Technical schools teach automation on a table-top training cell. They need a small six-axis robot arm that picks 41 mm plastic cubes from trays by gripping, and flat pieces by suction. The tray pockets lie on the table, 280 to 356 mm from the arm's vertical axis, and the tool must point straight down into them.

Students work close by. No wire or hose may lie outside between the base and the forearm. If power is cut, the arm must hold its pose. If control fails, the base must meet a solid stop. The room is dry, but dusty hands and damp cloths reach the arm.

The table has M8 threads on a 155 mm circle, six evenly spaced and a seventh midway between two, and two 6 mm dowel holes. Tools follow ISO 9409-1-31.5-4-M5. The cell supplies 4 bar air and a six-axis servo controller.

The maker is a small builder of automation machinery, with one fitter per arm and hand tools. It makes 600 arms a year.

| Item | Target or limit |
|---|---|
| Payload, tool included | 2 kg, centred up to 80 mm beyond the flange and 40 mm off its axis, held at full stretch |
| Reach to the wrist | at least 480 mm |
| Base swing | at least ±140° |
| Speed | at least 110°/s in the first three joints, 250°/s in the wrist's three |
| Repeatability | ±0.05 mm |
| Mass with tool | at most 18 kg |
| Base, without plugs | within a 200 mm circle |
| Width of any link across its hinge | at most 200 mm |
| Lines to the tool | at least 3 air, 9 electric |
| Supply | 200 V, 500 W with controller |
| Factory cost without controller | at most €6,500 |
| Tooling for the whole arm | at most €100,000 |

The designer's answer:

## What the trays and the load ask of the joints

Two links of 275 and 270 mm put the wrist at 545 mm. The shoulder stands 230 mm above the table. For the innermost pocket the wrist passes shoulder height at a radius of 280 mm, where the elbow bends most: cos⁻¹((280² − 275² − 270²) / (2 × 275 × 270)) = 118°. The elbow gets 120°, so it must fold in between whatever carries it.

The load's centre lies 63 + 80 = 143 mm from the wrist hinge and 688 mm from the shoulder. It asks 19.6 N × 0.688 m = 13.5 N m there. The links add an estimated 27 N m, so the shoulder must hold about 41 N m.

## Where the shoulder motor goes, and how the cables get past it

Up to the forearm, cables must cross every joint inside the arm, and the shoulder needs the most holding torque. These two needs settle the layout.

| Option | Result | Verdict |
|---|---|---|
| Braked 80 W motor straight on a 120:1 reducer | 0.255 × 120 × 0.7 = 21 N m | too weak |
| Belt 38/18 and a hollow reducer, cables through it | seals take 0.25 N m: (0.538 − 0.25) × 120 × 0.7 = 24 N m | too weak |
| Belt 38/18 and a solid-shaft reducer | 0.538 × 120 × 0.7 = 45 N m | taken |
| Motor across the turret's neck | 98 mm long in 93 mm of room | doesn't fit |
| Motor outside a single-leg arm | 57.5 + 6 + 98 = 161.5 mm on one side, 56.5 on the other: 218 mm | too wide |
| Motors between two legs | 173 mm over the covers | taken |

The lower arm is therefore an H. One leg carries the reducers and belts. The other carries ball bearings on hollow trunnions, and the cables pass through these. The web between the legs houses the shoulder and elbow motors and ends 89 mm short of the elbow axis, which leaves the elbow room to fold.

## Turning and rolling round a bundle of cables

The base and forearm-roll joints have hollow reducers, with the harness on their axis. An endless belt round that harness could be changed only by pulling the harness out. These joints get hardened spur gears instead, 25 and 45 teeth of module 1 in grease, on bored centres of 35 mm. Their 0.06 mm of backlash gives 0.06 / 22.5 / 100 × 545 = 0.015 mm at the wrist.

## Torque, joint by joint

S to T run from the base to the flange. "Gives" is after 70% efficiency and seal drag, and within the reducer's limit.

| Joint | Motor, first stage, reducer | Gives, rated / peak (N m) | Needs (N m) |
|---|---|---|---|
| S | 80 W, gears 1.8, 100:1 | 14.6 / 70 | 56 to reach 160°/s in 0.1 s, with about 2 kg m² |
| L | 80 W, belt 2.11, 120:1 | 45 / 113 | 41 |
| U | 80 W, belt 1.5, 100:1 | 27 / 80 | about 14 |
| R | 80 W, gears 1.8, 50:1 | 7.3 / 39 | about 3 with the wrist bent |
| B | 30 W, belt 1.31, 50:1 | 3.5 / 8.3 | about 3 |
| T | 20 W, direct, 50:1 | 1.8 / 3.3 | 0.8 |

The motors of S, L, B and T could overload their reducers, the shoulder's with 3 × 0.538 × 120 × 0.7 = 136 N m against 113. So the controller's torque limits are set to the peaks in the table.

Every reducer has a crossed-roller output bearing. Those at S, R and T have no second bearing beside them and take the whole tilting moment, so their supplier must confirm that rating. Eight M5 screws join L and U to their housings. At 9 kN each, a friction of 0.15 and a radius of 16 mm they hold 173 N m.

S, L, U, R and B have brakes. L's must hold 41 / 253 = 0.16 N m at the motor; its rating has still to be asked for. S carries no weight, but without a brake a push would turn it. It has the same motor as R, whose brake holds 0.15 × 1.8 × 100 = 27 N m at the joint, or a push of 27 / 0.545 = 50 N at the wrist.

## A base stop for a runaway

At 160°/s the stretched arm carries ½ × 2 × 2.8² = 8 J. A steel dog under the turret meets a polyurethane bumper on the column at 161°, one degree past the travel. Over 6 mm of squeeze the mean force is 1.3 kN, and the peak an estimated 3 kN. A drive that still pushes adds 70 × 0.006 / 0.058 = 7 J, which raises the mean to 15 / 0.006 = 2.5 kN, and the S bearing takes the blow as a side load; bumper, dog and bearing must be worked out for this, and all three are to be tested. The bumper sits over a steel lug, so a torn bumper still leaves a stop.

## One casting, used twice

Turret and elbow each hold a hinge, a hollow reducer and a motor beside it. One housing serves both, so one pattern makes 1,200 castings a year. The elbow is stronger and heavier than it needs to be, and the cost limit justifies that. Milled from solid, each housing would start as a 130 × 113 × 115 mm block of 4.6 kg. Die-casting dies for five large links would eat the tooling money. Sand casting asks for draft, main walls of 4.5 mm or more and milled pads at the joints.

| Pieces | Material | Process |
|---|---|---|
| Pedestal, 2 joint housings, lower arm, forearm, wrist body | A356 | sand cast, milled, painted |
| Support leg | 6061 | laser cut, bored |
| Bulkheads; trunnions | 7075 | milled; turned |
| Gear cases, tool adapter | 6061 | milled |
| Arm covers, cheek covers, wrist cap | ABS | injection moulded |
| Hatches, hood, clamp brackets | 5052 | laser cut, rolled or bent |
| Pinions, gear wheels | 16MnCr5 | hobbed, case hardened |
| Connector and outlet plates; plug and tail brackets | DC01 | laser cut, plated; the brackets also bent |
| Stop dog and block, tool flange | C45 | milled; turned |
| Bumper | TPU | sawn, milled |
| Cover gaskets | foam | die cut |

The two arm covers share one mould, and so do the two cheek covers. Motors, reducers, bearings, belts, seals, gripper, ejector, cup and fittings are bought.

## Wires and hoses that twist with the arm

The wires run loose in grease between clamps on both sides of each joint from S to B, and four 3 mm hoses run with them as far as the forearm. Free lengths are 310 mm at S and 320 mm at R, so the twist is 160 / 0.31 = 516°/m and 180 / 0.32 = 563°/m. The hoses bear about 600°/m by estimate; with only 6% in hand, their life must be tested before release. The harness is a part to renew at overhaul.

Its hoses and tool lines end at an outlet on the forearm with four air ports and ten contacts. From there a sleeved loop runs outside to the tool. With it on, soft limits hold T within 150° of its working pose and keep B clear of the forearm.

## Building it with one fitter

1. On the bench, the lower arm gets its reducers, joint housings, bearings, motors and belts. The support leg then closes the H.
2. The S and R drives are built on their bulkheads and go into the housings as units.
3. The arm is lowered onto the pedestal and bolted from below.
4. Forearm and wrist follow. The harness is then threaded from the base upward, and the covers close.

Belts lie under side covers, and their motors slide 3 mm to tension them.

## Check against the brief

| Target | Verdict |
|---|---|
| 2 kg at full stretch | not shown yet: 45 against 41 N m at L and 3.5 against about 3 at B rest on estimated link weights, to be worked out from the model; these thin margins and the motors' heat are to be tested |
| Reach 480 mm | met, 545 mm |
| Tray pockets, tool down | met for the gripper, 118° of 120°; the suction cup faces sideways and needs the wrist turned by another 90°. Outward, this puts the wrist at a radius of 204 mm, 141 mm under the shoulder, where the elbow would need 126°; inward, B needs up to 128° of 130°. Its clearance there must be worked out, or the cup made to face down, which is to be tested over the trays |
| Swing ±140°, solid stop | swing met, ±160°; the stop and its seat in the column are to be tested |
| Speeds | set to 130 to 200°/s and 300 to 500°/s; to be tested, as L's motor turns at 5,490 rpm |
| ±0.05 mm | to be tested |
| Mass 18 kg | met, 15.55 kg |
| Base in 200 mm | met, 180 mm |
| Links 200 mm wide | met, 173 mm at the widest |
| Lines to the tool | met, 4 air and 10 electric at the outlet, of which the tool uses 3 and 9 |
| No lines outside up to the forearm | met, all pass through hollow reducers and trunnions |
| Students close by | left to the controller's door, stop and enabling switches; the cell's guarding must be settled in a risk assessment |
| Holds its pose without power | missed; five joints have brakes, but T has none, so an off-axis load may turn it. Before release T must get a braked motor with its plugs at the side, which the model doesn't have. With a brake as long as B's, 20 mm, its back would stand 2 mm from the wrist cap, so the room for its plugs and wires must still be worked out; the hold is then to be tested |
| Dust and damp cloths | covers sealed; to be tested |
| 200 V, 500 W | motors total 370 W at the shaft, brakes 32 W; losses and peaks must be added, and the sum is to be tested with the controller |
| Air at 4 bar | gripper and ejector are chosen for it; to be tested |
| Table and tool flange | met, seven M8 bolts and two 6 mm dowel holes on 155 mm; four M5 on 31.5 mm |
| One fitter, hand tools | bench units serve it; to be tested |
| €6,500 | not costed, so all pieces must be priced; the shared housing and sand castings serve it |
| €100,000 of tooling | not costed, so quotes are needed; shared moulds and sand casting serve it |

One more weakness stays. At full speed the S seals turn 0.25 N m × 282 rad/s = 70 W into heat, so the top speeds of S and R are for strokes, not for running without end. How long and how often must be worked out for the controller's limits.

design.py (build123d, millimetres) builds the pieces and their assembly, and ends with product, the parts list, where each made piece names the folder of its shop programs. Its other words: bodies: what moves as one, the first standing still; joins: how the copies of a body hold; joints: a tree, each at 0 in the pose drawn; stops: copies that meet at the end of a range; couples: gears, screws, belts and cables; order: each copy with the way it comes from, and how far; show: about six seconds of the product at work; stands: false if it is held, hung or bolted down; mounted: what a wall, door or bench holds; part_of: the larger machine; yearly: how many are made in a year; spec: the ratings, loads, sizes and flows of such a product; drives: what moves each axis; tools: tool points with their payload; harnesses: wires and cables with their ends, holds and runs, cut to length; tolerances: datums, sizes and fits that matter, by piece. Part 1 of 5:

FILE: design.py
import math
from collections import defaultdict, namedtuple
from functools import cache

from build123d import *


# A pattern of holes: the side they are cut from, that face's level, and each hole's other two coordinates.
Holes = namedtuple("Holes", "kind side level spots d depth through", defaults=(False,))
SIDES = {"+X": (1, 0, 0), "-X": (-1, 0, 0), "+Y": (0, 1, 0), "-Y": (0, -1, 0), "+Z": (0, 0, 1), "-Z": (0, 0, -1)}
PITCH = {2.5: 0.45, 3: 0.5, 4: 0.7, 5: 0.8, 8: 1.25}
CLEAR = {3: 3.4, 4: 4.5, 5: 5.5, 8: 9}
CAP_HEAD = {3: (5.5, 2.5), 4: (7, 3), 5: (8.5, 4), 8: (13, 6)}  # diameter, key
BUTTON_HEAD = {2.5: (4.7, 1.4, 1.5), 3: (5.7, 1.65, 2), 4: (7.6, 2.2, 2.5)}  # diameter, height, key
HEX_HEAD = {5: (8, 3.5), 8: (13, 5.3)}  # across flats, height
SUNK_HEAD_D = {3: 6.72, 4: 8.96}
WASHER = {3: (3.2, 7, 0.5), 4: (4.3, 9, 0.8), 5: (5.3, 10, 1), 8: (8.4, 14, 2)}
DRILL_POINT = 140
TAP_RUN_OUT = 3  # pitches drilled under a blind thread
LEAD_IN, BARB = 0.4, 0.4
FIT = 0.04  # comes off every pilot
PRESS_HOLE = {3: 2.98, 4: 3.98, 5: 4.98}  # reamers for the m6 pins that are pressed in
SLIP_HOLE = {3: 3.02, 4: 4.02}  # and for those that slide in
JOURNAL_FIT = 0.02  # g6: bearings and pulleys are pushed on by hand
GAP = 1  # between two links
CAST_PLAY = 1  # between a cover and a face that stays as cast


def ring(d, count, start=0):
    return [(d / 2 * math.cos(a), d / 2 * math.sin(a)) for a in (math.radians(start + 360 * k / count) for k in range(count))]


def grid(us, vs):
    return [(u, v) for u in us for v in vs]


def both(size, middle=0):
    return (middle - size, middle + size)


# Axes. Each link has x along it and y along its hinge; the belts lie on its -y side and the cables on its +y side.
SHOULDER_HEIGHT, ARM_LENGTH, FOREARM_LENGTH, WRIST_LENGTH = 230, 275, 270, 63
POSE = {"S": 28, "L": 44, "U": 70, "R": 0, "B": 66, "T": 28}  # from the arm standing stretched
# The travel of the bare arm. With this tool and its hose loop on, the cell's soft limits hold T within 150 of its pose and B clear of the forearm
TRAVEL = {"S": (-160, 160), "L": (-90, 110), "U": (-110, 120), "R": (-180, 180), "B": (-130, 130), "T": (-360, 360)}
SPEED = {"S": 160, "L": 130, "U": 200, "R": 300, "B": 400, "T": 500}

# Servo motors: flange face at z = 0, shaft toward +z; torque in N m
Motor = namedtuple("Motor", "name torque frame stator brake encoder encoder_d pilot pcd screw shaft shaft_length grams")
MOTOR_80_BRAKED = Motor("80 W braked", 0.255, 40, 48, 32, 18, 39, 30, 46, 4, 8, 15, (250, 100, 210, 40))
MOTOR_80_FLAT_BRAKE = Motor("80 W flat brake", 0.255, 40, 48, 16, 14, 24, 30, 46, 4, 8, 14, (250, 95, 110, 20))  # its brake holds 0.15 N m
MOTOR_30_BRAKED = Motor("30 W braked", 0.095, 25, 46, 20, 14, 24, 20, 28, 3, 6, 8, (120, 35, 65, 15))
MOTOR_20 = Motor("20 W", 0.064, 25, 38, 0, 14, 24, 20, 28, 3, 5, 12, (95, 28, 0, 15))
MOTOR = {"S": MOTOR_80_FLAT_BRAKE, "L": MOTOR_80_BRAKED, "U": MOTOR_80_BRAKED, "R": MOTOR_80_FLAT_BRAKE, "B": MOTOR_30_BRAKED, "T": MOTOR_20}
POWER_SOCKET_Y, ENCODER_SOCKET_Y = 4, -6.5
MOTOR_SOCKETS = {  # Micro-Fit 2x3 for power and JST GH 6 for the encoder, both latched: a side of the encoder's cap, or a spot on its back
    MOTOR_80_BRAKED: ((0, POWER_SOCKET_Y), (0, ENCODER_SOCKET_Y)),
    MOTOR_80_FLAT_BRAKE: ("+X", "+Y"), MOTOR_30_BRAKED: ("+X", (-2, 0)), MOTOR_20: ("+Y", (-2, 0)),
}
SHAFT_FLAT, SHAFT_SHOULDER = 0.5, 1
# A solid shaft drives its pulley or pinion by a DIN 6885 B key, and an end screw draws that onto the shaft's shoulder
ShaftEnd = namedtuple("ShaftEnd", "key key_length seat_depth screw screw_length sunk")
END_WASHER = {2.5: (2.7, 8, 0.8), 3: (3.2, 12, 1)}
SHAFT_END = {6: ShaftEnd(2, 4, 1.2, 2.5, 6, 2.5), 8: ShaftEnd(2, 6, 1.2, 3, 8, 0), 10: ShaftEnd(3, 6, 1.8, 3, 8, 0)}
KEY_PLAY, END_GAP = 0.2, 0.5  # over the key, and between the shaft and its washer

# Strain wave units: mounting face at z = 0, output toward +z; size 20 is the long-cup, high-torque type
Reducer = namedtuple("Reducer", "size flange_d flange_t pcd screws screw body_d length pilot pilot_t floor spline_r race_r out_pcd out_screws out_screw out_pilot shaft shaft_length bore grams")
SIZE_20 = Reducer(20, 93, 7, 82, 8, 4, 72, 24.5, 67, 13.5, -8.5, 25.5, 27, 32, 8, 5, 20, 10, 22, 0, (600, 24, 1, 230, 125))
SIZE_17_HOLLOW = Reducer(17, 80, 20, 74, 8, 3, 62, 36, 54, 6, 0.8, 21.5, 29, 52, 8, 4, 40, 25, 26, 21, (490, 26, 1, 290, 145))
SIZE_11 = Reducer(11, 54, 3, 47, 4, 3, 40, 25, 20, 0.5, 0.8, 14, 15, 20, 6, 3, 10, 6, 6, 0, (115, 7, 0.3, 58, 27))
SIZE_8 = Reducer(8, 44, 3, 37.5, 4, 3, 30, 25, 20, 3, 0.8, 10, 10.5, 13, 4, 3, 5, 5, 0, 0, (72, 2.4, 0.2, 28, 11))
REDUCER = {"S": SIZE_17_HOLLOW, "L": SIZE_20, "U": SIZE_20, "R": SIZE_17_HOLLOW, "B": SIZE_11, "T": SIZE_8}
RATIO = {"S": 100, "L": 120, "U": 100, "R": 50, "B": 50, "T": 50}
GEAR_LIMIT = {"S": (31, 70), "L": (52, 113), "U": (52, 107), "R": (21, 44), "B": (3.5, 8.3), "T": (1.8, 3.3)}  # rated and peak N m
EFFICIENCY, OVERLOAD = 0.7, 3
SEAL_DRAG = 0.25  # N m that the two seals of a hollow shaft take at its input: one is in the unit's output, the other in the gear case
OUT_PILOT_T, O_RING_CORD, O_RING_GROOVE = 3, 1, 0.8
# Dowels clock each case and each output on its link, and stand half in either; by the unit's size
Dowels = namedtuple("Dowels", "d length case output")
DOWELS = {
    20: Dowels(4, 10, ring(SIZE_20.pcd, 1), ring(42, 2)),
    17: Dowels(4, 10, ring(73, 1, 90), ring(SIZE_17_HOLLOW.out_pcd, 1, 180)),
    11: Dowels(3, 6, ring(SIZE_11.pcd, 1), ring(21, 1)),
    8: Dowels(3, 6, ring(SIZE_8.pcd, 1, 135), ring(15.4, 1)),
}
# Mastering, with the arm stretched: a key drops into two slots across S and across R, a pin passes two holes across L, U and B,
# and a gauge on the tool flange's pin hole finds a hole under the wrist ring
ZERO_KEY, ZERO_KEY_Y = (13, 4), 48.5
ZERO_PIN, ZERO_PIN_DEPTH, ARM_ZERO_R, WRIST_ZERO_R = SLIP_HOLE[4], 6, 40, 25
EARTH_WASHER, EARTH_LUG_T = (4.3, 8, 1.2), 0.8  # each link has an M4 earth screw
# A sponge cord is glued into the edge of the plate under each side cover. Round the arm's waist its groove grips it too,
# being narrower than the cord and deeper than its radius
Seal = namedtuple("Seal", "d width depth")
ARM_SEAL, CHEEK_SEAL, SEAL_SINK = Seal(3.5, 3, 1.8), Seal(2.5, 2.5, 1.1), 2.5
# Hatches, hood and wrist cap are screwed down on metal, and squeeze a self-adhesive frame of foam in a rebate by a third
FOAM_T, FOAM_REBATE, FOAM_WIDTH = 4, 2.7, 4.5
# On each side of a joint, a steel saddle with two screws squeezes a slit rubber sleeve round the harness
Clamp = namedtuple("Clamp", "d width screw")
LARGE_CLAMP, SMALL_CLAMP, SADDLE_T, SADDLE_EAR, SLEEVE_SQUEEZE = Clamp(14, 10, 11.5), Clamp(6, 8, 7.5), 0.8, 3.5, 0.2
SLEEVES = {11: LARGE_CLAMP, 9: LARGE_CLAMP, 3.5: SMALL_CLAMP}  # by their bore
SLEEVE_BORE = {"pedestal": 11, "turret": 11, "leg": 11, "elbow": 9, "forearm": 9, "cheek": 3.5, "wrist": 3.5}

# HTD 3M belts: teeth of the motor pulley, the reducer pulley and the belt
BELT = {"L": (18, 38, 97), "U": (20, 30, 107), "B": (16, 21, 80)}
BELT_PITCH, BELT_WIDTH, BELT_BACK, CORD_OFFSET, SLOT_TRAVEL = 3, 6, 1.2, 0.38, 3
BELT_LIFT = {"L": 12, "U": 12, "B": 7.5}  # the belt's middle above the motor's face
PULLEY_WIDTH, PULLEY_FLANGE_T, PULLEY_FLANGE_H = 7, 1, 1.8
GROOVE_ROOT_R, GROOVE_DEPTH, GROOVE_FLANK = 0.85, 1.25, 15
PULLEY_ON = {teeth: part for axis in BELT for teeth, part in zip(BELT[axis], (MOTOR[axis], REDUCER[axis]))}
PULLEY_BACK = -PULLEY_WIDTH / 2 - PULLEY_FLANGE_T

# The harness runs through S and R, so these have no belt to tension or change, but hardened spur gears in grease, on bored centres.
# The 0.06 of backlash of a pair is 0.015 at the wrist
GEARED, GEARED_MOTORS = "SR", (MOTOR["S"], MOTOR["R"])
MODULE, PRESSURE_ANGLE, TOOTH_THINNING, PINION_TEETH, WHEEL_TEETH = 1, 20, 0.03, 25, 45
GEAR_CENTRES = MODULE * (PINION_TEETH + WHEEL_TEETH) / 2
PINION_WIDTH, WHEEL_WIDTH, GEAR_LIFT = PULLEY_WIDTH + PULLEY_FLANGE_T, 6, 10.5  # the last is the teeth's middle above the motor's face
HUB_R, HUB_LENGTH, HUB_SCREWS, HUB_SCREW_LENGTH = 18.5, 6, both(45), 6  # the wheel's two set screws bear on flats of the hollow shaft
MOTOR_FLANGE_T, SHAFT_SEAL = 4, (25, 32, 4)


def pitch_radius(teeth):
    return teeth * BELT_PITCH / (2 * math.pi)


def tip_radius(teeth):
    return pitch_radius(teeth) - CORD_OFFSET


def centres(axis):
    """The distance between the two pulleys at which the belt is taut."""
    small, large, belt = BELT[axis]
    span = (belt - (small + large) / 2) * BELT_PITCH / 4
    return span + math.sqrt(span**2 - (pitch_radius(large) - pitch_radius(small)) ** 2 / 2)


def case_spots(unit):
    return ring(unit.pcd, unit.screws, 180 / unit.screws if unit.shaft_length else 0)


def output_spots(unit):
    return ring(unit.out_pcd, unit.out_screws, 180 / unit.out_screws)


def motor_spots(motor):
    return ring(motor.pcd, 2, 45)


def clamp_screws(clamp, u, v):
    """Of a saddle over a harness that runs along u."""
    return grid([u], both(clamp.screw, v))


def journal_radius(part):
    """Of a motor's or reducer's shaft behind its pulley."""
    return part.shaft / 2 + SHAFT_SHOULDER * (part.shaft in SHAFT_END)


# Castings
WALL, COLUMN_WALL, PAD = 4.5, 7, 1
BARREL_BLEND, CUP_BLEND = 4.5, 3
DECK_T, DECK_PAD_R, DECK_HOLE = 8, 31, 36  # where a hollow reducer's output is bolted on
SHEET, PANEL_T = 2, 4  # brackets, connector plate
THIN_SHEET = 1.5

# Joint housing: the turret and the elbow are the same T-shaped casting
BARREL_R, BARREL_HALF = 50, 56.5
NOSE_LENGTH, NOSE_R, NOSE_ROOT_HEIGHT = 80, 51, 47
CHIN_SIDE, CHIN_DEPTH, CHIN_CORNER, CHIN_DRAFT = 52, 64, 9, 1.2
CHIN_HEEL = (-3, -30)  # x and z of the axis that its rear is rounded about
BARREL_ROOM_R, END_WALL, OUTPUT_WALL = 44.5, 5, 6
LEG_Y = BARREL_HALF + GAP
OUTPUT_Y = -LEG_Y + SIZE_20.length
HATCH_ARC, HATCH_HALF, HATCH_CORNER = (80, 215), 45, 3.5
HATCH_SCREWS = grid((85, 210), both(41))  # angle, y
WINDOW_ARC, WINDOW_Y = (92, 204), (-22.5, 32)
REBATE_ARC, REBATE_Y, REBATE_R = (85, 211), (-28, 37.5), BARREL_R - THIN_SHEET - FOAM_REBATE  # for the hatch's gasket
RIM_R, RIM_ARC = REBATE_R - 3.5, (74, 222)  # of the rim that backs the rebate
BULKHEAD_T, BULKHEAD_RIM, BULKHEAD_PLAY = 8, 2, 0.08
BULKHEAD_X = NOSE_LENGTH - BULKHEAD_T
BULKHEAD_SCREWS = ring(88, 6)[:4] + grid(both(42), [-45])
GREASE_PLUG_AT, GREASE_PLUG_D, GREASE_PLUG_HOLE, GREASE_PLUG_SINK = (57, -29), 18, 14, 2
ARM_BEARING, WRIST_BEARING, WAVE_WASHER_T = (35, 47, 7), (25, 37, 7), 0.8  # 6807 and 6805
HUB_T = 10.5
OUTPUT_PAD_R = (SIZE_20.out_pcd + WASHER[SIZE_20.out_screw][1]) / 2
DOWEL_SLOT_PLAY = 0.4  # the output's second dowel stands in a slot that points at the first
FLANGE_ROOMS = [(47.5, 7.5), (46, 11)]  # radius and depth of the steps round the reducer's flange and screw heads
HOUSING_EARTH_Y, HOUSING_EARTH = OUTPUT_Y + 8, [(-34, 0)]
HOUSING_HOLES = [
    Holes("tap", "+X", BULKHEAD_X, BULKHEAD_SCREWS, 4, 8),
    Holes("bore", "-Y", OUTPUT_Y, [(0, 0)], SIZE_20.out_pilot, OUTPUT_WALL, True),
    Holes("drill", "-Y", OUTPUT_Y, output_spots(SIZE_20), CLEAR[SIZE_20.out_screw], OUTPUT_WALL, True),
    Holes("ream", "-Y", OUTPUT_Y, DOWELS[20].output, SLIP_HOLE[4], OUTPUT_WALL, True),
    Holes("tap", "-Y", OUTPUT_Y, HOUSING_EARTH, 4, HOUSING_EARTH_Y - OUTPUT_Y, True),
    Holes("mill", "-Y", -NOSE_R, [GREASE_PLUG_AT], GREASE_PLUG_D + 2, GREASE_PLUG_SINK),
    Holes("mill", "-Y", -NOSE_R, [GREASE_PLUG_AT], GREASE_PLUG_HOLE, 7, True),
    Holes("bore", "+Y", BARREL_HALF, [(0, 0)], ARM_BEARING[1], ARM_BEARING[2] + WAVE_WASHER_T),
    Holes("mill", "+Y", BARREL_HALF, [(0, 0)], ARM_BEARING[1] - 4, HUB_T, True),
    Holes("ream", "+Y", BARREL_HALF, [(ARM_ZERO_R, 0)], ZERO_PIN, ZERO_PIN_DEPTH),
]
# The gear case is centred in the bulkhead's bore and sealed to it and to the motor with liquid gasket. It leads the motor's heat
# into the casting with about 0.5 K/W, half of what the motor's rating asks for, and stands 2.5 clear of the cored walls
CASE_T, CASE_WALL, CASE_SPIGOT, CASE_HALF, CASE_CORNER, CASE_CHIN, CASE_ROOM = 18, 6, 1.5, 30, 6, [(30, -52), (14, -56)], 49
CASE_SCREWS, GREASE_PORT, GREASE_PORT_DEPTH, GREASE_PORT_THREAD = grid(both(25), (24.5, -44)), (60, GREASE_PLUG_AT[1]), 19, 9.5
MOTOR_FACE_X = BULKHEAD_X - CASE_T
CASE_MOTOR_SEAT = Holes("bore", "-X", MOTOR_FACE_X, [(0, -GEAR_CENTRES)], MOTOR_80_FLAT_BRAKE.pilot, CASE_T + CASE_SPIGOT, True)
# A bracket on the case's side carries the housing's harness clamp, deep inside on the axis of L or U
HOUSING_CLAMP, CLAMP_BRACKET_T, CLAMP_BRACKET_BEND, CLAMP_BRACKET_WIDTH = (8, 2), 4, 6, 31
CLAMP_BRACKET_X, CLAMP_BRACKET_TIP = (LARGE_CLAMP.d / 2, BULKHEAD_X - 2), HOUSING_CLAMP[0] - LARGE_CLAMP.width / 2
CLAMP_BRACKET_SCREWS, CLAMP_BRACKET_THREAD = grid([BULKHEAD_X - CASE_T / 2], both(10, HOUSING_CLAMP[1])), 11
CLAMP_BRACKET_TAPS = Holes("tap", "-X", CLAMP_BRACKET_X[0], clamp_screws(LARGE_CLAMP, *HOUSING_CLAMP), 3, CLAMP_BRACKET_T, True)
# The turret's stop dog: a blade on a foot that lies in a pocket of the bulkhead
DOG_T, DOG_Z, DOG_HEIGHT = 9, (-63, -53.5), 12
DOG_FOOT, DOG_FOOT_Z, DOG_FOOT_T, DOG_CORNER, DOG_PLAY = 34, (-60.5, -47), 4, 3, 0.2
DOG_FLOOR, DOG_SCREWS = NOSE_LENGTH - 3.8, grid(both(12.5), [-53])
BULKHEAD_HOLES = [
    Holes("bore", "+X", NOSE_LENGTH, [(0, 0)], SIZE_17_HOLLOW.pilot, BULKHEAD_T, True),
    Holes("tap", "+X", NOSE_LENGTH, case_spots(SIZE_17_HOLLOW), 3, BULKHEAD_T, True),
    Holes("tap", "+X", NOSE_LENGTH, CASE_SCREWS, 4, BULKHEAD_T, True),
    Holes("drill", "+X", NOSE_LENGTH, BULKHEAD_SCREWS, CLEAR[4], BULKHEAD_T, True),
    Holes("mill", "+X", NOSE_LENGTH, BULKHEAD_SCREWS, 7.6, 4.2),
    Holes("ream", "+X", NOSE_LENGTH, DOWELS[17].case, SLIP_HOLE[4], BULKHEAD_T, True),
]
DOG_SEAT_HOLES = [Holes("drill", "+X", DOG_FLOOR, DOG_SCREWS, CLEAR[4], DOG_FLOOR - BULKHEAD_X, True)]
DOG_HOLES = [Holes("tap", "-X", DOG_FLOOR, DOG_SCREWS, 4, DOG_FOOT_T, True)]
CASE_RELIEFS = Holes("mill", "+X", BULKHEAD_X, DOG_SCREWS, 8.5, 2.5)  # for the heads of the dog's screws
CASE_HOLES = [
    Holes("drill", "-X", MOTOR_FACE_X, CASE_SCREWS, CLEAR[4], CASE_T, True),
    Holes("tap", "-X", MOTOR_FACE_X, [(y, z - GEAR_CENTRES) for y, z in motor_spots(MOTOR_80_FLAT_BRAKE)], 4, 8),
    Holes("mill", "+X", BULKHEAD_X + CASE_SPIGOT, [(0, 0)], CASE_ROOM, CASE_T + CASE_SPIGOT - CASE_WALL),
    Holes("bore", "+X", MOTOR_FACE_X + CASE_WALL, [(0, 0)], *SHAFT_SEAL[1:]),
    Holes("mill", "+X", MOTOR_FACE_X + CASE_WALL, [(0, 0)], SHAFT_SEAL[0] + 2, CASE_WALL, True),
    Holes("tap", "+Y", CASE_HALF, CLAMP_BRACKET_SCREWS, 4, CLAMP_BRACKET_THREAD, True),
    Holes("drill", "-Y", -CASE_HALF, [GREASE_PORT], 4 - PITCH[4], GREASE_PORT_DEPTH, True),
    Holes("tap", "-Y", -CASE_HALF, [GREASE_PORT], 4, GREASE_PORT_THREAD),
]

# Pedestal: x to the front, z up
FOOT_R, FOOT_T, FOOT_FILLET, FOOT_PCD = 90, 8, 10, 155
COLUMN_FOOT_R, COLUMN_TOP_R = 57.5, 51.5
COLUMN_TOP = SHOULDER_HEIGHT - NOSE_LENGTH - GAP
DECK_X = NOSE_LENGTH + SIZE_17_HOLLOW.length
DECK_Z = SHOULDER_HEIGHT - DECK_X
HEX_BOLT_ANGLE = -30
FOOT_BOLTS, FOOT_DOWELS, HEX_BOLT = ring(FOOT_PCD, 6), ring(FOOT_PCD, 2, 90), ring(FOOT_PCD, 1, HEX_BOLT_ANGLE)
SPOT_FACE = 0.5
HEX_RECESS, HEX_RECESS_D, HEX_SEAT = ring(176, 1, HEX_BOLT_ANGLE), 40, FOOT_T - 1.5
BOLT_SEAT = FOOT_T - SPOT_FACE  # the bolts go on into the table; their shanks end here at its face
FLOOR_R, FLOOR_RECESS, FLOOR_SCREWS = 57, 4.5, ring(102, 4, 45)
PANEL_X, PANEL_HALF, PANEL_Z, PANEL_CORNER, GASKET_T = -61, 45, (11, 105), 3, 1
PANEL_WINDOW, PANEL_WINDOW_CORNER = (70, 78), 5.5  # milled, and about 2 clear of all that stands on the plate
PANEL_SCREWS = grid(both(PANEL_HALF - 5), (PANEL_Z[0] + 7, sum(PANEL_Z) / 2, PANEL_Z[1] - 7))
# Earth: two bosses in the column, for the wire that comes in and for the arm's, and a bolt in the foot for the cell's lead
EARTH_STUDS, EARTH_STUD_Z, EARTH_BOSS, EARTH_BOLT = grid([-4], both(42)), 16, (14, 18, 14), [(-76, 22)]
# The S stop: a steel block let into the column, with a polyurethane bumper over its lug. The dog meets the bumper 1 degree past
# the travel; 6 of its 11 of thickness then take the 8 J of the stretched, loaded arm at full speed, with about 3 kN.
STOP_X, STOP_HALF, STOP_HEIGHT, STOP_BACK, STOP_CORNER, STOP_WALL = 47, 14, 11, 4, 3, 5.5
STOP_LUG = (6, 12.5)  # width, and height above the block's seat
STOP_SCREWS = grid(both(8.8), [COLUMN_TOP - STOP_HEIGHT / 2])
BUMPER_FRONT, BUMPER_LEDGE, BUMPER_ANGLE = 14.5, (1, 3.5), 179 - TRAVEL["S"][1]
BUMPER_RELIEFS, BUMPER_RELIEF_D = grid(both(9), [8]), 3
BUMPER_SCREW = [(0, -4)]
PEDESTAL_HOLES = [
    Holes("bore", "+Z", DECK_Z, [(0, 0)], SIZE_17_HOLLOW.out_pilot, 5.5),
    Holes("mill", "+Z", DECK_Z, [(0, 0)], DECK_HOLE, DECK_T, True),
    Holes("drill", "+Z", DECK_Z, output_spots(SIZE_17_HOLLOW), CLEAR[4], DECK_T, True),
    Holes("ream", "+Z", DECK_Z, DOWELS[17].output, SLIP_HOLE[4], DECK_T, True),
    Holes("mill", "+Z", FOOT_T, FOOT_BOLTS + EARTH_BOLT, 20, SPOT_FACE),
    Holes("mill", "-Z", 0, [(0, 0)], 2 * FLOOR_R + 1, FLOOR_RECESS),
    Holes("drill", "-Z", 0, FOOT_BOLTS + HEX_BOLT, CLEAR[8], FOOT_T, True),
    Holes("ream", "-Z", 0, FOOT_DOWELS, 6, FOOT_T, True),
    Holes("tap", "-Z", FLOOR_RECESS, FLOOR_SCREWS, 4, 8),
    Holes("mill", "-Z", EARTH_STUD_Z - 2 * PAD, EARTH_STUDS, 12, 2 * PAD),
    Holes("tap", "-Z", EARTH_STUD_Z, EARTH_STUDS, 4, 8),
    Holes("tap", "-Z", 0, EARTH_BOLT, 5, FOOT_T + 2 * PAD, True),
    Holes("tap", "-X", PANEL_X, PANEL_SCREWS, 4, 8.5),
    Holes("tap", "+X", STOP_X, STOP_SCREWS, 4, STOP_WALL, True),
]
SOCKET_D, SOCKET_TAIL, SOCKET_Y, SOCKET_Z = 25, 10, 18, 51
SOCKETS = grid(both(SOCKET_Y), [SOCKET_Z])  # power, signal
SOCKET_FLANGE, SOCKET_FLANGE_T, SOCKET_EARS = 32, 2.2, grid(both(12.3), both(12.3))  # four screws keep each from turning
SOCKET_SCREWS = [(y + u, z + v) for y, z in SOCKETS for u, v in SOCKET_EARS]
# A bracket between the sockets carries a bar, to which their tails are tied behind the solder cups
TAIL_STEM, TAIL_FOOT, TAIL_SCREWS, TAIL_BAR, TAIL_BAR_AT = 9, -15.5, grid([0], (-11.5, -4.5)), (52, 10), (3, 26)
TAIL_TAPS = [(y, SOCKET_Z - z) for y, z in TAIL_SCREWS]
POWER_PINS = ring(18, 12) + ring(9, 6) + [(0, 0)]  # 4.5 apart; the middle one is the earth pin
SIGNAL_PINS = ring(19.2, 18) + ring(12.8, 12) + ring(6.4, 6) + [(0, 0)]
EARTH_PIN_LEAD = 2  # it makes first and breaks last
UNION_D, BASE_UNIONS = 8, grid((-25, -12, 12, 25), [27])
BOARD_SIZE, BOARD_T, BOARD_AT, BOARD_POST = (48, 28), 1.6, (-8.5, 79.5), 6
BOARD_SCREWS = grid(both(20), [0])
PANEL_EARTH = [(0, 25)]
BATTERY, BATTERY_AT, BATTERY_HEIGHT = (14.5, 25), (24.7, 81), 11.5  # ER14250
PROTECTOR_D, PROTECTOR_BORE, PROTECTOR_FLANGE, PROTECTOR_LENGTH = 20, 18, 2.5, 77
# The plug bracket is bolted to the bare deck, which earths it. It stands clear of the bore, and clamps the harness far down the axis
BRACKET_T, BRACKET_OFFSET, BRACKET_WIDTH, BRACKET_FOOT, BRACKET_CLAMP = 2.5, 9.5, 32, 29, 72
BRACKET_LENGTH = BRACKET_CLAMP + LARGE_CLAMP.width / 2
BRACKET_TAPS = Holes("tap", "-X", BRACKET_OFFSET, grid(both(LARGE_CLAMP.screw), [BRACKET_CLAMP]), 3, BRACKET_T, True)
PLUG_WINGS, PLUG_WINGS_Z = (72, 28), 28
PLUG_WINDOWS = {  # the plug pairs between the connector plate and the arm: housing, place and size
    "SLU power": ("Micro-Fit 2x5", (25, 22), (16.3, 7.3)),  # Micro-Fit 3.0, rated 600 V and 5 A, for the motor phases
    "RBT power": ("Micro-Fit 2x6", (23.5, 34), (19.3, 7.3)),  # one size larger, so that the two can't be swapped
    "brakes": ("DF11 2x6", (-25, 22), (14.4, 5.4)),  # ten pins are used; one size larger than the next, so that the two can't be swapped
    "tool lines": ("DF11 2x5", (-25, 34), (12.4, 5.4)),
}
BRACKET_SCREWS = [output_spots(SIZE_17_HOLLOW)[k] for k in (0, -1)]

# Lower arm: two legs and a hollow web
LEG_R, LEG_WAIST, LEG_BLEND = 50, 39, 60
LEG_T, LEG_INSET = 6, 3.5  # the plates under the covers
LEG_FACE = LEG_Y + LEG_T
MIDDLE = ARM_LENGTH / 2
WEB_SIZE, WEB_CORNER, WEB_DRAFT = (116, 68), 15, 1.05
WEB_X, WEB_FLOOR = 128, 8  # the web ends short of the elbow, which folds in between the legs
WEB_SCREWS, WEB_DOWELS = grid(both(47, WEB_X), both(22)), grid(both(50.5, WEB_X), [0])
MOTOR_X = {"L": centres("L"), "U": ARM_LENGTH - centres("U"), "B": FOREARM_LENGTH - centres("B")}
ARM_MOTOR_PLATE, ARM_MOTOR_SLOTS, ARM_MOTOR_WINDOW = (44, 68), grid(both(13), both(26.5)), (96, 43)
ARM_MOTOR_PLATE_T = 5  # aluminium, which leads the motor's heat into the casting
# Sections of the cover: height above its rim, end radius, half width of the waist
ARM_COVER = [(0, 50, 39), (7, 49.4, 38.7), (13, 47.6, 38.2), (18.5, 43.8, 36.8), (23, 37.8, 33.8), (26.3, 30, 28.4), (28.2, 22, 21.2), (29, 12.5, 12)]
ARM_COVER_WALL, ARM_COVER_POST = 2.5, 16
ARM_COVER_SCREWS = grid(both(94, MIDDLE), [23]) + grid(both(80, MIDDLE), [-18.5])
WELL_D, WELL_WALL, WELL_FLOOR = 6.6, 1.4, 2
LEG_CLAMP, LEG_EARTH = (WEB_X, 0), [(204, 22)]
CABLE_WINDOW, CABLE_WINDOWS = (32, 40), grid(both(25, WEB_X), [0])
Trunnion = namedtuple("Trunnion", "bearing plate shoulder bore flange_d flange_t pcd")
ARM_TRUNNION = Trunnion(ARM_BEARING, LEG_T, 38, 29, 53, 2.5, 46)
LOWER_ARM_HOLES = [
    Holes("bore", "+Y", -LEG_Y, [(0, 0), (ARM_LENGTH, 0)], SIZE_20.pilot, LEG_T, True),
    Holes("tap", "-Y", -LEG_FACE, [(x + u, v) for x in (0, ARM_LENGTH) for u, v in case_spots(SIZE_20)], 4, LEG_T, True),
    Holes("tap", "-Y", -LEG_FACE, [(MOTOR_X[axis] + u, v) for axis in "LU" for u, v in ARM_MOTOR_SLOTS], 4, WEB_FLOOR, True),
    Holes("tap", "-Y", -LEG_FACE, ARM_COVER_SCREWS, 3, LEG_T, True),
    Holes("ream", "+Y", -LEG_Y, [(x + u, v) for x in (0, ARM_LENGTH) for u, v in DOWELS[20].case], SLIP_HOLE[4], LEG_T, True),
    Holes("tap", "+Y", LEG_Y, WEB_SCREWS, 5, 12),
    Holes("ream", "+Y", LEG_Y, WEB_DOWELS, PRESS_HOLE[4], 7),
]
SUPPORT_LEG_HOLES = [
    Holes("bore", "+Y", LEG_FACE, [(0, 0), (ARM_LENGTH, 0)], ARM_TRUNNION.shoulder, LEG_T, True),
    Holes("tap", "+Y", LEG_FACE, [(x + u, v) for x in (0, ARM_LENGTH) for u, v in ring(ARM_TRUNNION.pcd, 4, 45)] + ARM_COVER_SCREWS + clamp_screws(LARGE_CLAMP, *LEG_CLAMP), 3, LEG_T, True),
    Holes("tap", "+Y", LEG_FACE, LEG_EARTH, 4, LEG_T, True),
    Holes("drill", "+Y", LEG_FACE, WEB_SCREWS, CLEAR[5], LEG_T, True),
    Holes("ream", "+Y", LEG_FACE, WEB_DOWELS + [(-ARM_ZERO_R, 0), (ARM_LENGTH + ARM_ZERO_R, 0)], SLIP_HOLE[4], LEG_T, True),
]

# Forearm: a cup, a box and two cheeks
CUP_R, CUP_FRONT_R, CUP_END, CUP_EDGE = 50.3, 47.5, 123, 5
CHEEK_Y, CHEEK_HEEL_X, CHEEK_HEEL_R, CHEEK_TIP_R = 49.5, 137, 41, 34
CHEEK_T, CHEEK_INSET = 5, 2.5
CHEEK_FACE = CHEEK_Y + CHEEK_T
CHEEK_SLOPE = math.degrees(math.asin((CHEEK_HEEL_R - CHEEK_TIP_R) / (FOREARM_LENGTH - CHEEK_HEEL_X)))
SLOPE = Pos(CHEEK_HEEL_X, 0, 0) * Rot(0, CHEEK_SLOPE, 0)  # hood and outlet are laid out along the sloping top
HOOD_START, HOOD_FRONT, HOOD_BOTTOM, HOOD_BEND, HOOD_PLAY = 4, 66.5, -34.5, 9, 0.4
HOOD_T, HOOD_LEDGE, HOOD_LEDGE_T, HOOD_LAND = 3, 17.5, 7, 5.6  # the ledge's end and thickness, and the land under a front screw
HOOD_GASKET_Y, HOOD_GASKET_Z = (CHEEK_Y - WALL, CHEEK_Y - HOOD_PLAY), (-34.2, -29.8)  # its side strips and its lower strip
HOOD_TOP_SCREWS = grid([HOOD_START + 5.5], (-15, 24))
HOOD_FRONT_SCREWS = grid(both(42), [-21])
OUTLET_AT, OUTLET_SIZE = (35.5, 16), (42, 62)
OUTLET_SCREWS = grid(both(16.5, OUTLET_AT[0]), both(26.5, OUTLET_AT[1]))
OUTLET_UNIONS = [(28, 21), (28, 35), (46, 35), (46, 21)]  # open, close, ejector, spare
OUTLET_SOCKET_AT, OUTLET_SOCKET, OUTLET_TAIL, PLUG_HEIGHT = (37, 5), (18, 10), 6, 38
CHEEK_COVER = [(0, 0), (5, 0.2), (10, 0.7), (14, 2.2), (17, 5.3), (18.9, 10), (19.7, 15), (20, 21)]  # height above the rim, inset
CHEEK_COVER_WALL, CHEEK_COVER_POST = 2, 10
CHEEK_BOSS_TIP = BUTTON_HEAD[3][0]  # the cover's bosses taper to this, clear of the belt that runs between them
CHEEK_COVER_SCREWS = [(117, 0), *grid([219], both(14.5))]
CHEEK_MOTOR_PLATE, CHEEK_MOTOR_SLOTS, CHEEK_MOTOR_WINDOW = (32, 48), grid(both(9), both(19)), (31, 28)
CHEEK_WINDOW_X, CHEEK_WINDOW, CHEEK_CLAMP, CHEEK_EARTH = 170, (44, 28), (197, 0), [(135, -5)]
# The harness makes half a turn round R to its clamp inside the belt cheek; the driver comes through the cable cheek
FOREARM_CLAMP = (143, 8)
FOREARM_CLAMP_SCREWS = grid(both(LARGE_CLAMP.screw, FOREARM_CLAMP[0]), FOREARM_CLAMP[1:])
WRIST_TRUNNION = Trunnion(WRIST_BEARING, CHEEK_T, 28, 19, 43, 3, 36)
FOREARM_HOLES = [
    Holes("bore", "-X", DECK_X, [(0, 0)], SIZE_17_HOLLOW.out_pilot, 5.5),
    Holes("mill", "-X", DECK_X, [(0, 0)], DECK_HOLE, DECK_T, True),
    Holes("drill", "-X", DECK_X, output_spots(SIZE_17_HOLLOW), CLEAR[4], DECK_T, True),
    Holes("ream", "-X", DECK_X, [(v, -u) for u, v in DOWELS[17].output], SLIP_HOLE[4], DECK_T, True),
    Holes("bore", "-Y", -CHEEK_FACE, [(FOREARM_LENGTH, 0)], SIZE_11.body_d, CHEEK_T, True),
    Holes("tap", "-Y", -CHEEK_FACE, [(FOREARM_LENGTH + u, v) for u, v in case_spots(SIZE_11)] + CHEEK_COVER_SCREWS[1:], 3, CHEEK_T, True),
    Holes("tap", "-Y", -CHEEK_FACE, [(MOTOR_X["B"] + u, v) for u, v in CHEEK_MOTOR_SLOTS] + FOREARM_CLAMP_SCREWS, 3, CHEEK_T + WALL, True),
    Holes("tap", "-Y", -CHEEK_FACE, CHEEK_COVER_SCREWS[:1], 3, 6),
    Holes("ream", "-Y", -CHEEK_FACE, [(FOREARM_LENGTH + u, v) for u, v in DOWELS[11].case], SLIP_HOLE[3], CHEEK_T, True),
    Holes("bore", "+Y", CHEEK_FACE, [(FOREARM_LENGTH, 0)], WRIST_TRUNNION.shoulder, CHEEK_T, True),
    Holes("tap", "+Y", CHEEK_FACE, [(FOREARM_LENGTH + u, v) for u, v in ring(WRIST_TRUNNION.pcd, 4, 45)] + CHEEK_COVER_SCREWS[1:], 3, CHEEK_T, True),
    Holes("tap", "+Y", CHEEK_FACE, CHEEK_COVER_SCREWS[:1], 3, 6),
    Holes("tap", "+Y", CHEEK_FACE, clamp_screws(SMALL_CLAMP, *CHEEK_CLAMP), 3, 5.5),
    Holes("drill", "+Y", CHEEK_FACE, FOREARM_CLAMP_SCREWS[:1], 8, CHEEK_T + WALL, True),
    Holes("tap", "+Y", CHEEK_FACE, CHEEK_EARTH, 4, CHEEK_T + WALL, True),
    Holes("ream", "+Y", CHEEK_FACE, [(FOREARM_LENGTH + WRIST_ZERO_R, 0)], ZERO_PIN, CHEEK_T, True),
]

# Wrist: x toward the flange
WRIST_R, WRIST_HALF = 33, CHEEK_Y - GAP
SNOUT_R, SNOUT_END, RING_END, RING_EDGE, RING_SCREW_X, RING_SCREW_SINK = 34, 38, 60, 4, 45, 0.8
SPIGOT_R, SPIGOT_END, SNOUT_ROOM_R, RING_FLOOR = 31.5, 50, 27, 2
CAP_RIM, CAP_TOP, CAP_HALF, CAP_SADDLE, CAP_CORNER, CAP_BLEND, CAP_DRAFT = 5, -56, (30.5, 33.7), 38, 11, 4, 1.2
CAP_RIM_CORNER, CAP_LAND, COLLAR_STEP = 3, 3.5, (-15, 0.5)  # the land under the cap's rim; x and depth of the step on each collar
CAP_WALL, COLLAR_Y, COLLAR_ROOM_R = 2, 26, 24.5
# The cap's gasket lies on both collars, and on two lips between them
CAP_SEAT_R, CAP_LIP, CAP_GASKET_ARC, CAP_GASKET_WINDOW = WRIST_R - CAP_WALL - FOAM_REBATE, (-8, 24), (96, 264), (105, 255)
CAP_SCREWS = grid([1], both(30))
CAP_PAD_X, CAP_PAD_Y, CAP_PAD_Z = (-2, 4.5), (27, 33), WRIST_R - CAP_WALL - 0.2  # milled pads under the cap's screws
WRIST_CLAMP, WRIST_LUG_Z = (-25, 14), (-21, -16.5)  # on a lug beside the motor
WRIST_OUTPUT_Y = -CHEEK_FACE - SIZE_11.flange_t + SIZE_11.length
WRIST_DECK, WRIST_MOTOR_SCREWS, WRIST_EARTH = (20, 28), motor_spots(MOTOR_20), [(18.5, -10)]
# The tool flange is ISO 9409-1-31.5-4-M5
FLANGE_D, FLANGE_T, FLANGE_RECESS, FLANGE_SCREWS, FLANGE_PIN = 40, 10, (20, 6), ring(31.5, 4, 45), ring(31.5, 1)
PIN_POSITION = 0.02  # the zone of the pilot and the pin hole, on the flange and on the tool adapter
WRIST_HOLES = [
    Holes("bore", "+X", WRIST_DECK[1], [(0, 0)], MOTOR_20.pilot, 8, True),
    Holes("drill", "+X", WRIST_DECK[1], WRIST_MOTOR_SCREWS, CLEAR[3], 8, True),
    Holes("mill", "+X", WRIST_DECK[1], WRIST_MOTOR_SCREWS, 6, 3.5),
    Holes("tap", "+X", WRIST_DECK[1], case_spots(SIZE_8), 3, 8, True),
    Holes("tap", "+X", WRIST_DECK[1], WRIST_EARTH, 4, 8, True),
    Holes("ream", "+X", WRIST_DECK[1], DOWELS[8].case, SLIP_HOLE[3], 3.5),
    Holes("bore", "-Y", WRIST_OUTPUT_Y, [(0, 0)], SIZE_11.out_pilot, -WRIST_OUTPUT_Y - COLLAR_Y + PAD, True),
    Holes("drill", "-Y", WRIST_OUTPUT_Y, output_spots(SIZE_11), CLEAR[3], -WRIST_OUTPUT_Y - COLLAR_Y + PAD, True),
    Holes("ream", "-Y", WRIST_OUTPUT_Y, DOWELS[11].output, SLIP_HOLE[3], -WRIST_OUTPUT_Y - COLLAR_Y + PAD, True),
    Holes("bore", "+Y", WRIST_HALF, [(0, 0)], WRIST_BEARING[1], WRIST_BEARING[2] + WAVE_WASHER_T),
    Holes("mill", "+Y", WRIST_HALF, [(0, 0)], WRIST_BEARING[1] - 4, HUB_T, True),
    Holes("ream", "+Y", WRIST_HALF, [(WRIST_ZERO_R, 0)], ZERO_PIN, ZERO_PIN_DEPTH),
]
FLANGE_HOLES = [
    Holes("tap", "-Z", 0, FLANGE_SCREWS, 5, FLANGE_T, True),
    Holes("ream", "-Z", 0, FLANGE_PIN, 5, 7),
    Holes("drill", "-Z", FLANGE_RECESS[1], output_spots(SIZE_8), CLEAR[3], FLANGE_T - FLANGE_RECESS[1], True),
    Holes("ream", "+Z", FLANGE_T, DOWELS[8].output, SLIP_HOLE[3], FLANGE_T - FLANGE_RECESS[1], True),
]

# Tool: the flange's face at z = 0, the fingers toward -z, the cup toward -x
ADAPTER_SIZE, ADAPTER_T, ADAPTER_LEG, ADAPTER_PILOT, ADAPTER_EDGE = (62, 50), 12, 12, 2.5, 0.7
GRIPPER_X, GRIPPER_SIZE, GRIPPER_SEAM = 6, (24, 50, 38), -30.5
GRIPPER_BOTTOM = -ADAPTER_T - GRIPPER_SIZE[2]
GRIPPER_SIDES = both(GRIPPER_SIZE[0] / 2, GRIPPER_X)
GRIPPER_SCREWS, GRIPPER_PORTS = grid(both(15), [-18]), [(0, -26), (12, -35)]  # y, z
JAW_NECK, JAW_STROKE = (13, 18), (-2, 5)
FINGER_SIZE, FINGER_TOP, FINGER_SCREWS = (19, 4, 24), -54, grid(both(5.75), [-61])
CUBE, CUBE_TOP, CUBE_X = 41, -69, 3.5
EJECTOR_AT, EJECTOR_D, EJECTOR_Y, EJECTOR_PORT_X = (-38, -13.5), 13.8, (-27, 58), -52
EJECTOR_SCREWS, EJECTOR_LUG, EJECTOR_INLET, CUP_STEM = grid([-26], both(8)), (10, 26, 10), 11, 12
ELBOW_HEIGHT, ELBOW_REACH, UNION_HEAD, UNION_TAIL = 11, 15, 5, 9
OUTLET_ELBOW_TURNS, GRIPPER_ELBOW_TURNS = (205, 192, 150), (170, 170)
ADAPTER_HOLES = [
    Holes("drill", "-Z", -ADAPTER_T, FLANGE_SCREWS, CLEAR[5], ADAPTER_T, True),
    Holes("mill", "-Z", -ADAPTER_T, FLANGE_SCREWS, 9.5, 7),
    Holes("tap", "-Z", -ADAPTER_T, EJECTOR_SCREWS, 3, 7.5),
    Holes("ream", "+Z", 0, FLANGE_PIN, PRESS_HOLE[5], 5),
    Holes("drill", "+X", ADAPTER_SIZE[0] / 2, GRIPPER_SCREWS, CLEAR[4], 13, True),
    Holes("mill", "+X", ADAPTER_SIZE[0] / 2, GRIPPER_SCREWS, 7.6, 4.2),
]

# Hexagon spacers: thread, length, stud
POSTS = {f"Post M{d}x{length}": (d, length, stud) for d, length, stud in ((3, BOARD_POST, 3), (3, CHEEK_COVER_POST, 5), (3, ARM_COVER_POST, 5))}


# ---------------------------------------------------------------- features


def seat(side, level, u=0, v=0):
    """A place on a face, with z pointing out of it."""
    point = [u, v]
    point.insert("XYZ".index(side[1]), level)
    return Plane(point, x_dir=(0, 1, 0) if side[1] == "X" else (1, 0, 0), z_dir=SIDES[side]).location


def seats(side, level, spots):
    return [seat(side, level, *spot) for spot in spots]


def rod(axis, radius, start, end, spots=((0, 0),), mode=Mode.ADD):
    """Cylinders along X, Y or Z."""
    with Locations(*seats("+" + axis, (start + end) / 2, spots)):
        Cylinder(radius, abs(end - start), mode=mode)


def block(xs, ys, zs, mode=Mode.ADD, frame=Location()):
    with Locations(frame * Pos(sum(xs) / 2, sum(ys) / 2, sum(zs) / 2)):
        Box(*(abs(b - a) for a, b in (xs, ys, zs)), mode=mode)


def prism(outline, axis, start, end, mode=Mode.ADD, taper=0, frame=Location()):
    """Extrudes a sketch, drawn in the other two coordinates, along X, Y or Z."""
    plane = {"X": Plane.YZ.offset(start), "Y": Plane.XZ.offset(-start), "Z": Plane.XY.offset(start)}[axis]
    way = Vector(SIDES[("+" if end > start else "-") + axis])
    way = (frame * Pos(way)).position - frame.position
    extrude(frame * (plane * outline), abs(end - start), dir=way, taper=taper, mode=mode)


def polygon(corners):
    """A sketch through corners (u, v), or (u, v, radius) where they are rounded."""
    with BuildSketch(mode=Mode.PRIVATE) as outline:
        points = [corner[:2] for corner in corners]
        area = sum(a[0] * b[1] - a[1] * b[0] for a, b in zip(points, points[1:] + points[:1]))
        Polygon(*points[:: 1 if area > 0 else -1], align=None)
        for corner in corners:
            if len(corner) > 2:
                fillet(outline.vertices().sort_by_distance((*corner[:2], 0))[0], corner[2])
    return outline.sketch


def pad(size, corner, spots=((0, 0),)):
    """A sketch of rectangles with round corners."""
    with BuildSketch(mode=Mode.PRIVATE) as outline:
        with Locations(*spots):
            RectangleRounded(*size, corner)
    return outline.sketch


def hexagon(flats):
    with BuildSketch(mode=Mode.PRIVATE) as outline:
        RegularPolygon(flats / 2, 6, major_radius=False)
    return outline.sketch


def slot(size, spots, rotation=0):
    with BuildSketch(mode=Mode.PRIVATE) as outline:
        with Locations(*spots):
            SlotOverall(*size, rotation=rotation)
    return outline.sketch


def slots(spots, screw):
    return slot((SLOT_TRAVEL + CLEAR[screw], CLEAR[screw]), spots)


def outset(outline, amount):
    with BuildSketch(mode=Mode.PRIVATE) as larger:
        add(outline)
        offset(amount=amount)
    return larger.sketch


def seal_groove(outline, face, seal):
    """Cuts the groove for a cover's seal into the edge of a plate whose outer face is at y = face."""
    with BuildSketch(mode=Mode.PRIVATE) as band:
        add(outset(outline, seal.depth))
        add(outset(outline, -seal.depth), mode=Mode.SUBTRACT)
    prism(band.sketch, "Y", *both(seal.width / 2, face - math.copysign(SEAL_SINK, face)), Mode.SUBTRACT)


def zero_slot(x=0, z=0):
    """Cuts one link's half of the mastering slot, which lies across the joint's gap at x, or at z."""
    prism(slot(ZERO_KEY, [(x, z)], 90 * bool(z)), "Y", ZERO_KEY_Y, ZERO_KEY_Y + WALL, Mode.SUBTRACT)

def tapered_slot(x0, r0, x1, r1):
    """A sketch of two circles on the u axis and their common tangents."""
    sine = (r0 - r1) / (x1 - x0)
    cosine = math.sqrt(1 - sine**2)
    a, b, c, d = [(x + r * sine, way * r * cosine) for x, r, way in ((x0, r0, 1), (x0, r0, -1), (x1, r1, -1), (x1, r1, 1))]
    with BuildSketch(mode=Mode.PRIVATE) as outline:
        with BuildLine():
            ThreePointArc(a, (x0 - r0, 0), b)
            Line(b, c)
            ThreePointArc(c, (x1 + r1, 0), d)
            Line(d, a)
        make_face()
    return outline.sketch


def turned(profile, places=(Location(),), mode=Mode.ADD):
    """Revolves corners (radius, z) about the z axis of each place."""
    solid = revolve(Plane.XZ * polygon(profile), Axis.Z, mode=Mode.PRIVATE)
    add([place * solid for place in places], mode=mode)


def seam(part, radius, half):
    """The edges where something grows out of a barrel that lies along y."""
    return part.edges().filter_by(lambda edge: all(abs(math.hypot(p.X, p.Z) - radius) < 0.01 and abs(p.Y) < half - 1 for p in edge.positions((0, 0.3, 0.7, 1))))


def point_length(d):
    return d / 2 / math.tan(math.radians(DRILL_POINT / 2))


def pilot_drill(kind, d, depth):
    """Diameter and full-size depth of the drill that goes ahead of a tap or reamer."""
    if kind == "tap":
        return d - PITCH[d], depth + TAP_RUN_OUT * PITCH[d]
    return (round(d) - 0.2, depth + 1) if kind == "ream" else (d, depth)


def hole(places, kind, d, depth, through=False):
    """Cuts one kind of hole at each place; seats and dowel holes get their lead-in."""
    r = d / 2
    mouth = [(r + LEAD_IN, 0), (r, -LEAD_IN)] if kind in ("bore", "ream") else [(r, 0)]
    drill, reach = pilot_drill(kind, d, depth)
    if through or kind in ("bore", "mill"):
        floor = [(0, -depth)]
    else:
        floor = [(drill / 2, -depth), (drill / 2, -reach)] * (drill < d) + [(0, -reach - point_length(drill))]
    turned([(0, 0), *mouth, (r, -depth), *floor], places, Mode.SUBTRACT)


def holes(patterns):
    for h in patterns:
        hole(seats(h.side, h.level, h.spots), h.kind, h.d, h.depth, h.through)


def sector(inner, outer, start, end):
    """A sketch of part of a ring, between two angles."""
    with BuildSketch(mode=Mode.PRIVATE) as outline:
        with BuildLine():
            a = CenterArc((0, 0), inner, start, end - start)
            b = CenterArc((0, 0), outer, start, end - start)
            Line(a @ 0, b @ 0)
            Line(a @ 1, b @ 1)
        make_face()
    return outline.sketch


# ---------------------------------------------------------------- pedestal


def column_radius(z):
    return COLUMN_FOOT_R + (COLUMN_TOP_R - COLUMN_FOOT_R) * (z - FOOT_T) / (COLUMN_TOP - FOOT_T)


def panel_outline():  # the flat boss for the connector plate
    top = PANEL_Z[1] + 1
    return polygon([(-PANEL_HALF - 3, 1), (PANEL_HALF + 3, 1), (PANEL_HALF + 1, top, 5), (-PANEL_HALF - 1, top, 5)])


def panel_corners(width, height, radius):
    (left, right), (low, high) = both(width / 2), both(height / 2, sum(PANEL_Z) / 2)
    return [(y, z, radius) for y, z in ((left, low), (right, low), (right, high), (left, high))]


def plate_corners():
    return panel_corners(2 * PANEL_HALF, PANEL_Z[1] - PANEL_Z[0], PANEL_CORNER)


def window_corners(stock=0):
    return panel_corners(*(size - 2 * stock for size in PANEL_WINDOW), PANEL_WINDOW_CORNER)


@cache
def pedestal_skin():
    with BuildPart() as skin:
        turned([(0, 0), (FOOT_R, 0), (FOOT_R - 0.3, FOOT_T, 1.5), (COLUMN_FOOT_R, FOOT_T, FOOT_FILLET), (COLUMN_TOP_R, COLUMN_TOP), (0, COLUMN_TOP)])
        prism(panel_outline(), "X", 0, PANEL_X)
    return skin.part


@cache
def pedestal_casting():
    ceiling, floor = DECK_Z - DECK_T + PAD, DECK_Z - PAD
    with BuildPart() as casting:
        add(pedestal_skin())
        turned([(0, 0), (column_radius(0) - COLUMN_WALL, 0), (column_radius(ceiling) - COLUMN_WALL, ceiling, 4), (0, ceiling)], mode=Mode.SUBTRACT)
        turned([(0, floor), (column_radius(floor) - WALL, floor, 4), (COLUMN_TOP_R - WALL, COLUMN_TOP), (0, COLUMN_TOP)], mode=Mode.SUBTRACT)
        prism(polygon(window_corners(2 * CAST_PLAY)), "X", 0, PANEL_X, Mode.SUBTRACT)
        rod("Z", DECK_PAD_R, DECK_Z - DECK_T, DECK_Z)
        rod("Z", 5, 0, FLOOR_RECESS + 14, FLOOR_SCREWS)
        prism(pad(EARTH_BOSS[:2], 5, [(x, y + math.copysign(2, y)) for x, y in EARTH_STUDS]), "Z", EARTH_STUD_Z - 2 * PAD, EARTH_STUD_Z + EARTH_BOSS[2])
        prism(pad((7.5, 2 * STOP_HALF + 4), 3, [(STOP_X - STOP_WALL + 3.75, 0)]), "Z", COLUMN_TOP - STOP_HEIGHT - WALL, COLUMN_TOP)
    return casting.part


def make_pedestal():
    with BuildPart() as pedestal:
        add(pedestal_casting())
        prism(pad((2 * STOP_HALF, 2 * STOP_HEIGHT), STOP_CORNER, [(0, COLUMN_TOP)]), "X", STOP_X, FOOT_R, Mode.SUBTRACT)
        zero_slot(z=COLUMN_TOP + GAP / 2)
        block((-FOOT_R, PANEL_X), both(FOOT_R), (FOOT_T, PANEL_Z[1]), Mode.SUBTRACT)
        prism(polygon(window_corners()), "X", 0, PANEL_X, Mode.SUBTRACT)
        rod("Z", HEX_RECESS_D / 2, HEX_SEAT, FOOT_T + 1, HEX_RECESS, Mode.SUBTRACT)
        holes(PEDESTAL_HOLES)
    return pedestal.part


def make_bottom_cover():
    with BuildPart() as cover:
        rod("Z", FLOOR_R, 0, THIN_SHEET)
        rod("Z", CLEAR[4] / 2, 0, THIN_SHEET, FLOOR_SCREWS, Mode.SUBTRACT)
    return cover.part


BOARD_POSTS = [(BOARD_AT[0] + u, BOARD_AT[1] + v) for u, v in BOARD_SCREWS]
PANEL_HOLES = [Holes("tap", "+Z", PANEL_T, spots, d, PANEL_T, True) for spots, d in (([*BOARD_POSTS, BATTERY_AT, *SOCKET_SCREWS, *TAIL_TAPS], 3), (PANEL_EARTH, 4))]


def connector_plate_blank():
    with BuildPart() as plate:
        prism(polygon(plate_corners()), "Z", 0, PANEL_T)
        for spots, d in ((PANEL_SCREWS, CLEAR[4]), (SOCKETS, SOCKET_D + 0.3), (BASE_UNIONS, UNION_D + 0.3)):
            rod("Z", d / 2, 0, PANEL_T, spots, Mode.SUBTRACT)
    return plate.part


def make_connector_plate():
    with BuildPart() as plate:
        add(connector_plate_blank())
        holes(PANEL_HOLES)
    return plate.part


def tail_bar():
    """With a slot for the tie on each side of each tail."""
    with BuildSketch(mode=Mode.PRIVATE) as bar:
        add(pad(TAIL_BAR, 2, [(0, TAIL_BAR_AT[1])]))
        add(slot((5, 2), grid([y + side for y in both(SOCKET_Y) for side in both(4)], TAIL_BAR_AT[1:]), 90), mode=Mode.SUBTRACT)
    return bar.sketch


def make_tail_bracket():
    (y, height), t = TAIL_BAR_AT, THIN_SHEET
    with BuildPart() as bracket:
        prism(polygon([(TAIL_FOOT, 0), (y + t, 0, 2 * t), (y + t, height), (y, height), (y, t, t), (TAIL_FOOT, t)]), "X", *both(TAIL_STEM / 2))
        prism(tail_bar(), "Y", y, y + t)
        rod("Z", CLEAR[3] / 2, 0, t, TAIL_SCREWS, Mode.SUBTRACT)
    return bracket.part


def make_gasket():
    with BuildPart() as gasket:
        prism(polygon(plate_corners()), "Z", 0, GASKET_T)
        prism(polygon(window_corners()), "Z", 0, GASKET_T, Mode.SUBTRACT)
        rod("Z", CLEAR[4] / 2, 0, GASKET_T, PANEL_SCREWS, Mode.SUBTRACT)
    return gasket.part


STOP_SEATS = seats("+Z", STOP_BACK, [(y, z - COLUMN_TOP) for y, z in STOP_SCREWS])
STOP_HOLES = [Holes("tap", "+Z", STOP_LUG[1], BUMPER_SCREW, 3, 7.5)]


def stop_outline():
    half = STOP_HALF - FIT
    return polygon([(half, 0), (-half, 0), (-half, -STOP_HEIGHT, STOP_CORNER), (half, -STOP_HEIGHT, STOP_CORNER)])


def make_stop_block():
    with BuildPart() as stop:
        prism(stop_outline(), "Z", 0, STOP_BACK)
        block(both(STOP_LUG[0] / 2), (-STOP_HEIGHT, 0), (0, STOP_LUG[1]))
        with Locations(*STOP_SEATS):
            CounterSinkHole(CLEAR[4] / 2, SUNK_HEAD_D[4] / 2, STOP_BACK, 90)
        holes(STOP_HOLES)
    return stop.part


def bumper_half(height):
    """Half of the bumper's length at a height above the block's seat: its ends lie flat on the dog's blade."""
    angle = math.radians(BUMPER_ANGLE)
    return (STOP_X + height) * math.tan(angle) - DOG_T / 2 / math.cos(angle)


def make_bumper():
    top = BUMPER_FRONT + BUMPER_LEDGE[0]
    with BuildPart() as bumper:
        prism(polygon([(way * bumper_half(z), z) for way, z in ((-1, STOP_BACK), (1, STOP_BACK), (1, top), (-1, top))]), "Y", -STOP_HEIGHT, 0)
        block(both(bumper_half(top)), (BUMPER_LEDGE[1] - STOP_HEIGHT, 0), (BUMPER_FRONT, top), Mode.SUBTRACT)
        block(both(STOP_LUG[0] / 2), (-STOP_HEIGHT, 0), (0, STOP_LUG[1]), Mode.SUBTRACT)
        rod("Y", BUMPER_RELIEF_D / 2, -STOP_HEIGHT, 0, BUMPER_RELIEFS, Mode.SUBTRACT)
        rod("Z", CLEAR[3] / 2, 0, top, BUMPER_SCREW, Mode.SUBTRACT)
    return bumper.part


def make_board():
    with BuildPart() as board:
        block(both(BOARD_SIZE[0] / 2), both(BOARD_SIZE[1] / 2), (0, BOARD_T))
        rod("Z", 1.6, 0, BOARD_T, BOARD_SCREWS, Mode.SUBTRACT)
    return board.part


def protector_profile():
    """Outside and inside of the tube, each from its flange to its tip."""
    flange, outer, inner = SIZE_17_HOLLOW.out_pilot / 2 - 0.05, PROTECTOR_D / 2, PROTECTOR_BORE / 2
    outside = [(flange - LEAD_IN, 0), (flange, LEAD_IN), (flange, PROTECTOR_FLANGE), (outer, PROTECTOR_FLANGE), (outer, PROTECTOR_LENGTH)]
    return outside, [(inner + 1.5, 0), (inner, 1.5), (inner, PROTECTOR_LENGTH - LEAD_IN), (inner + LEAD_IN, PROTECTOR_LENGTH)]


def make_cable_protector():  # keeps the harness off the spinning hollow shaft
    outside, inside = protector_profile()
    with BuildPart() as protector:
        turned(outside + inside[::-1])
    return protector.part


def plug_wings():
    with BuildSketch(mode=Mode.PRIVATE) as wings:
        add(pad(PLUG_WINGS, 3, [(0, PLUG_WINGS_Z)]))
        add([pad(size, 0.4, [spot]) for _, spot, size in PLUG_WINDOWS.values()], mode=Mode.SUBTRACT)
    return wings.sketch
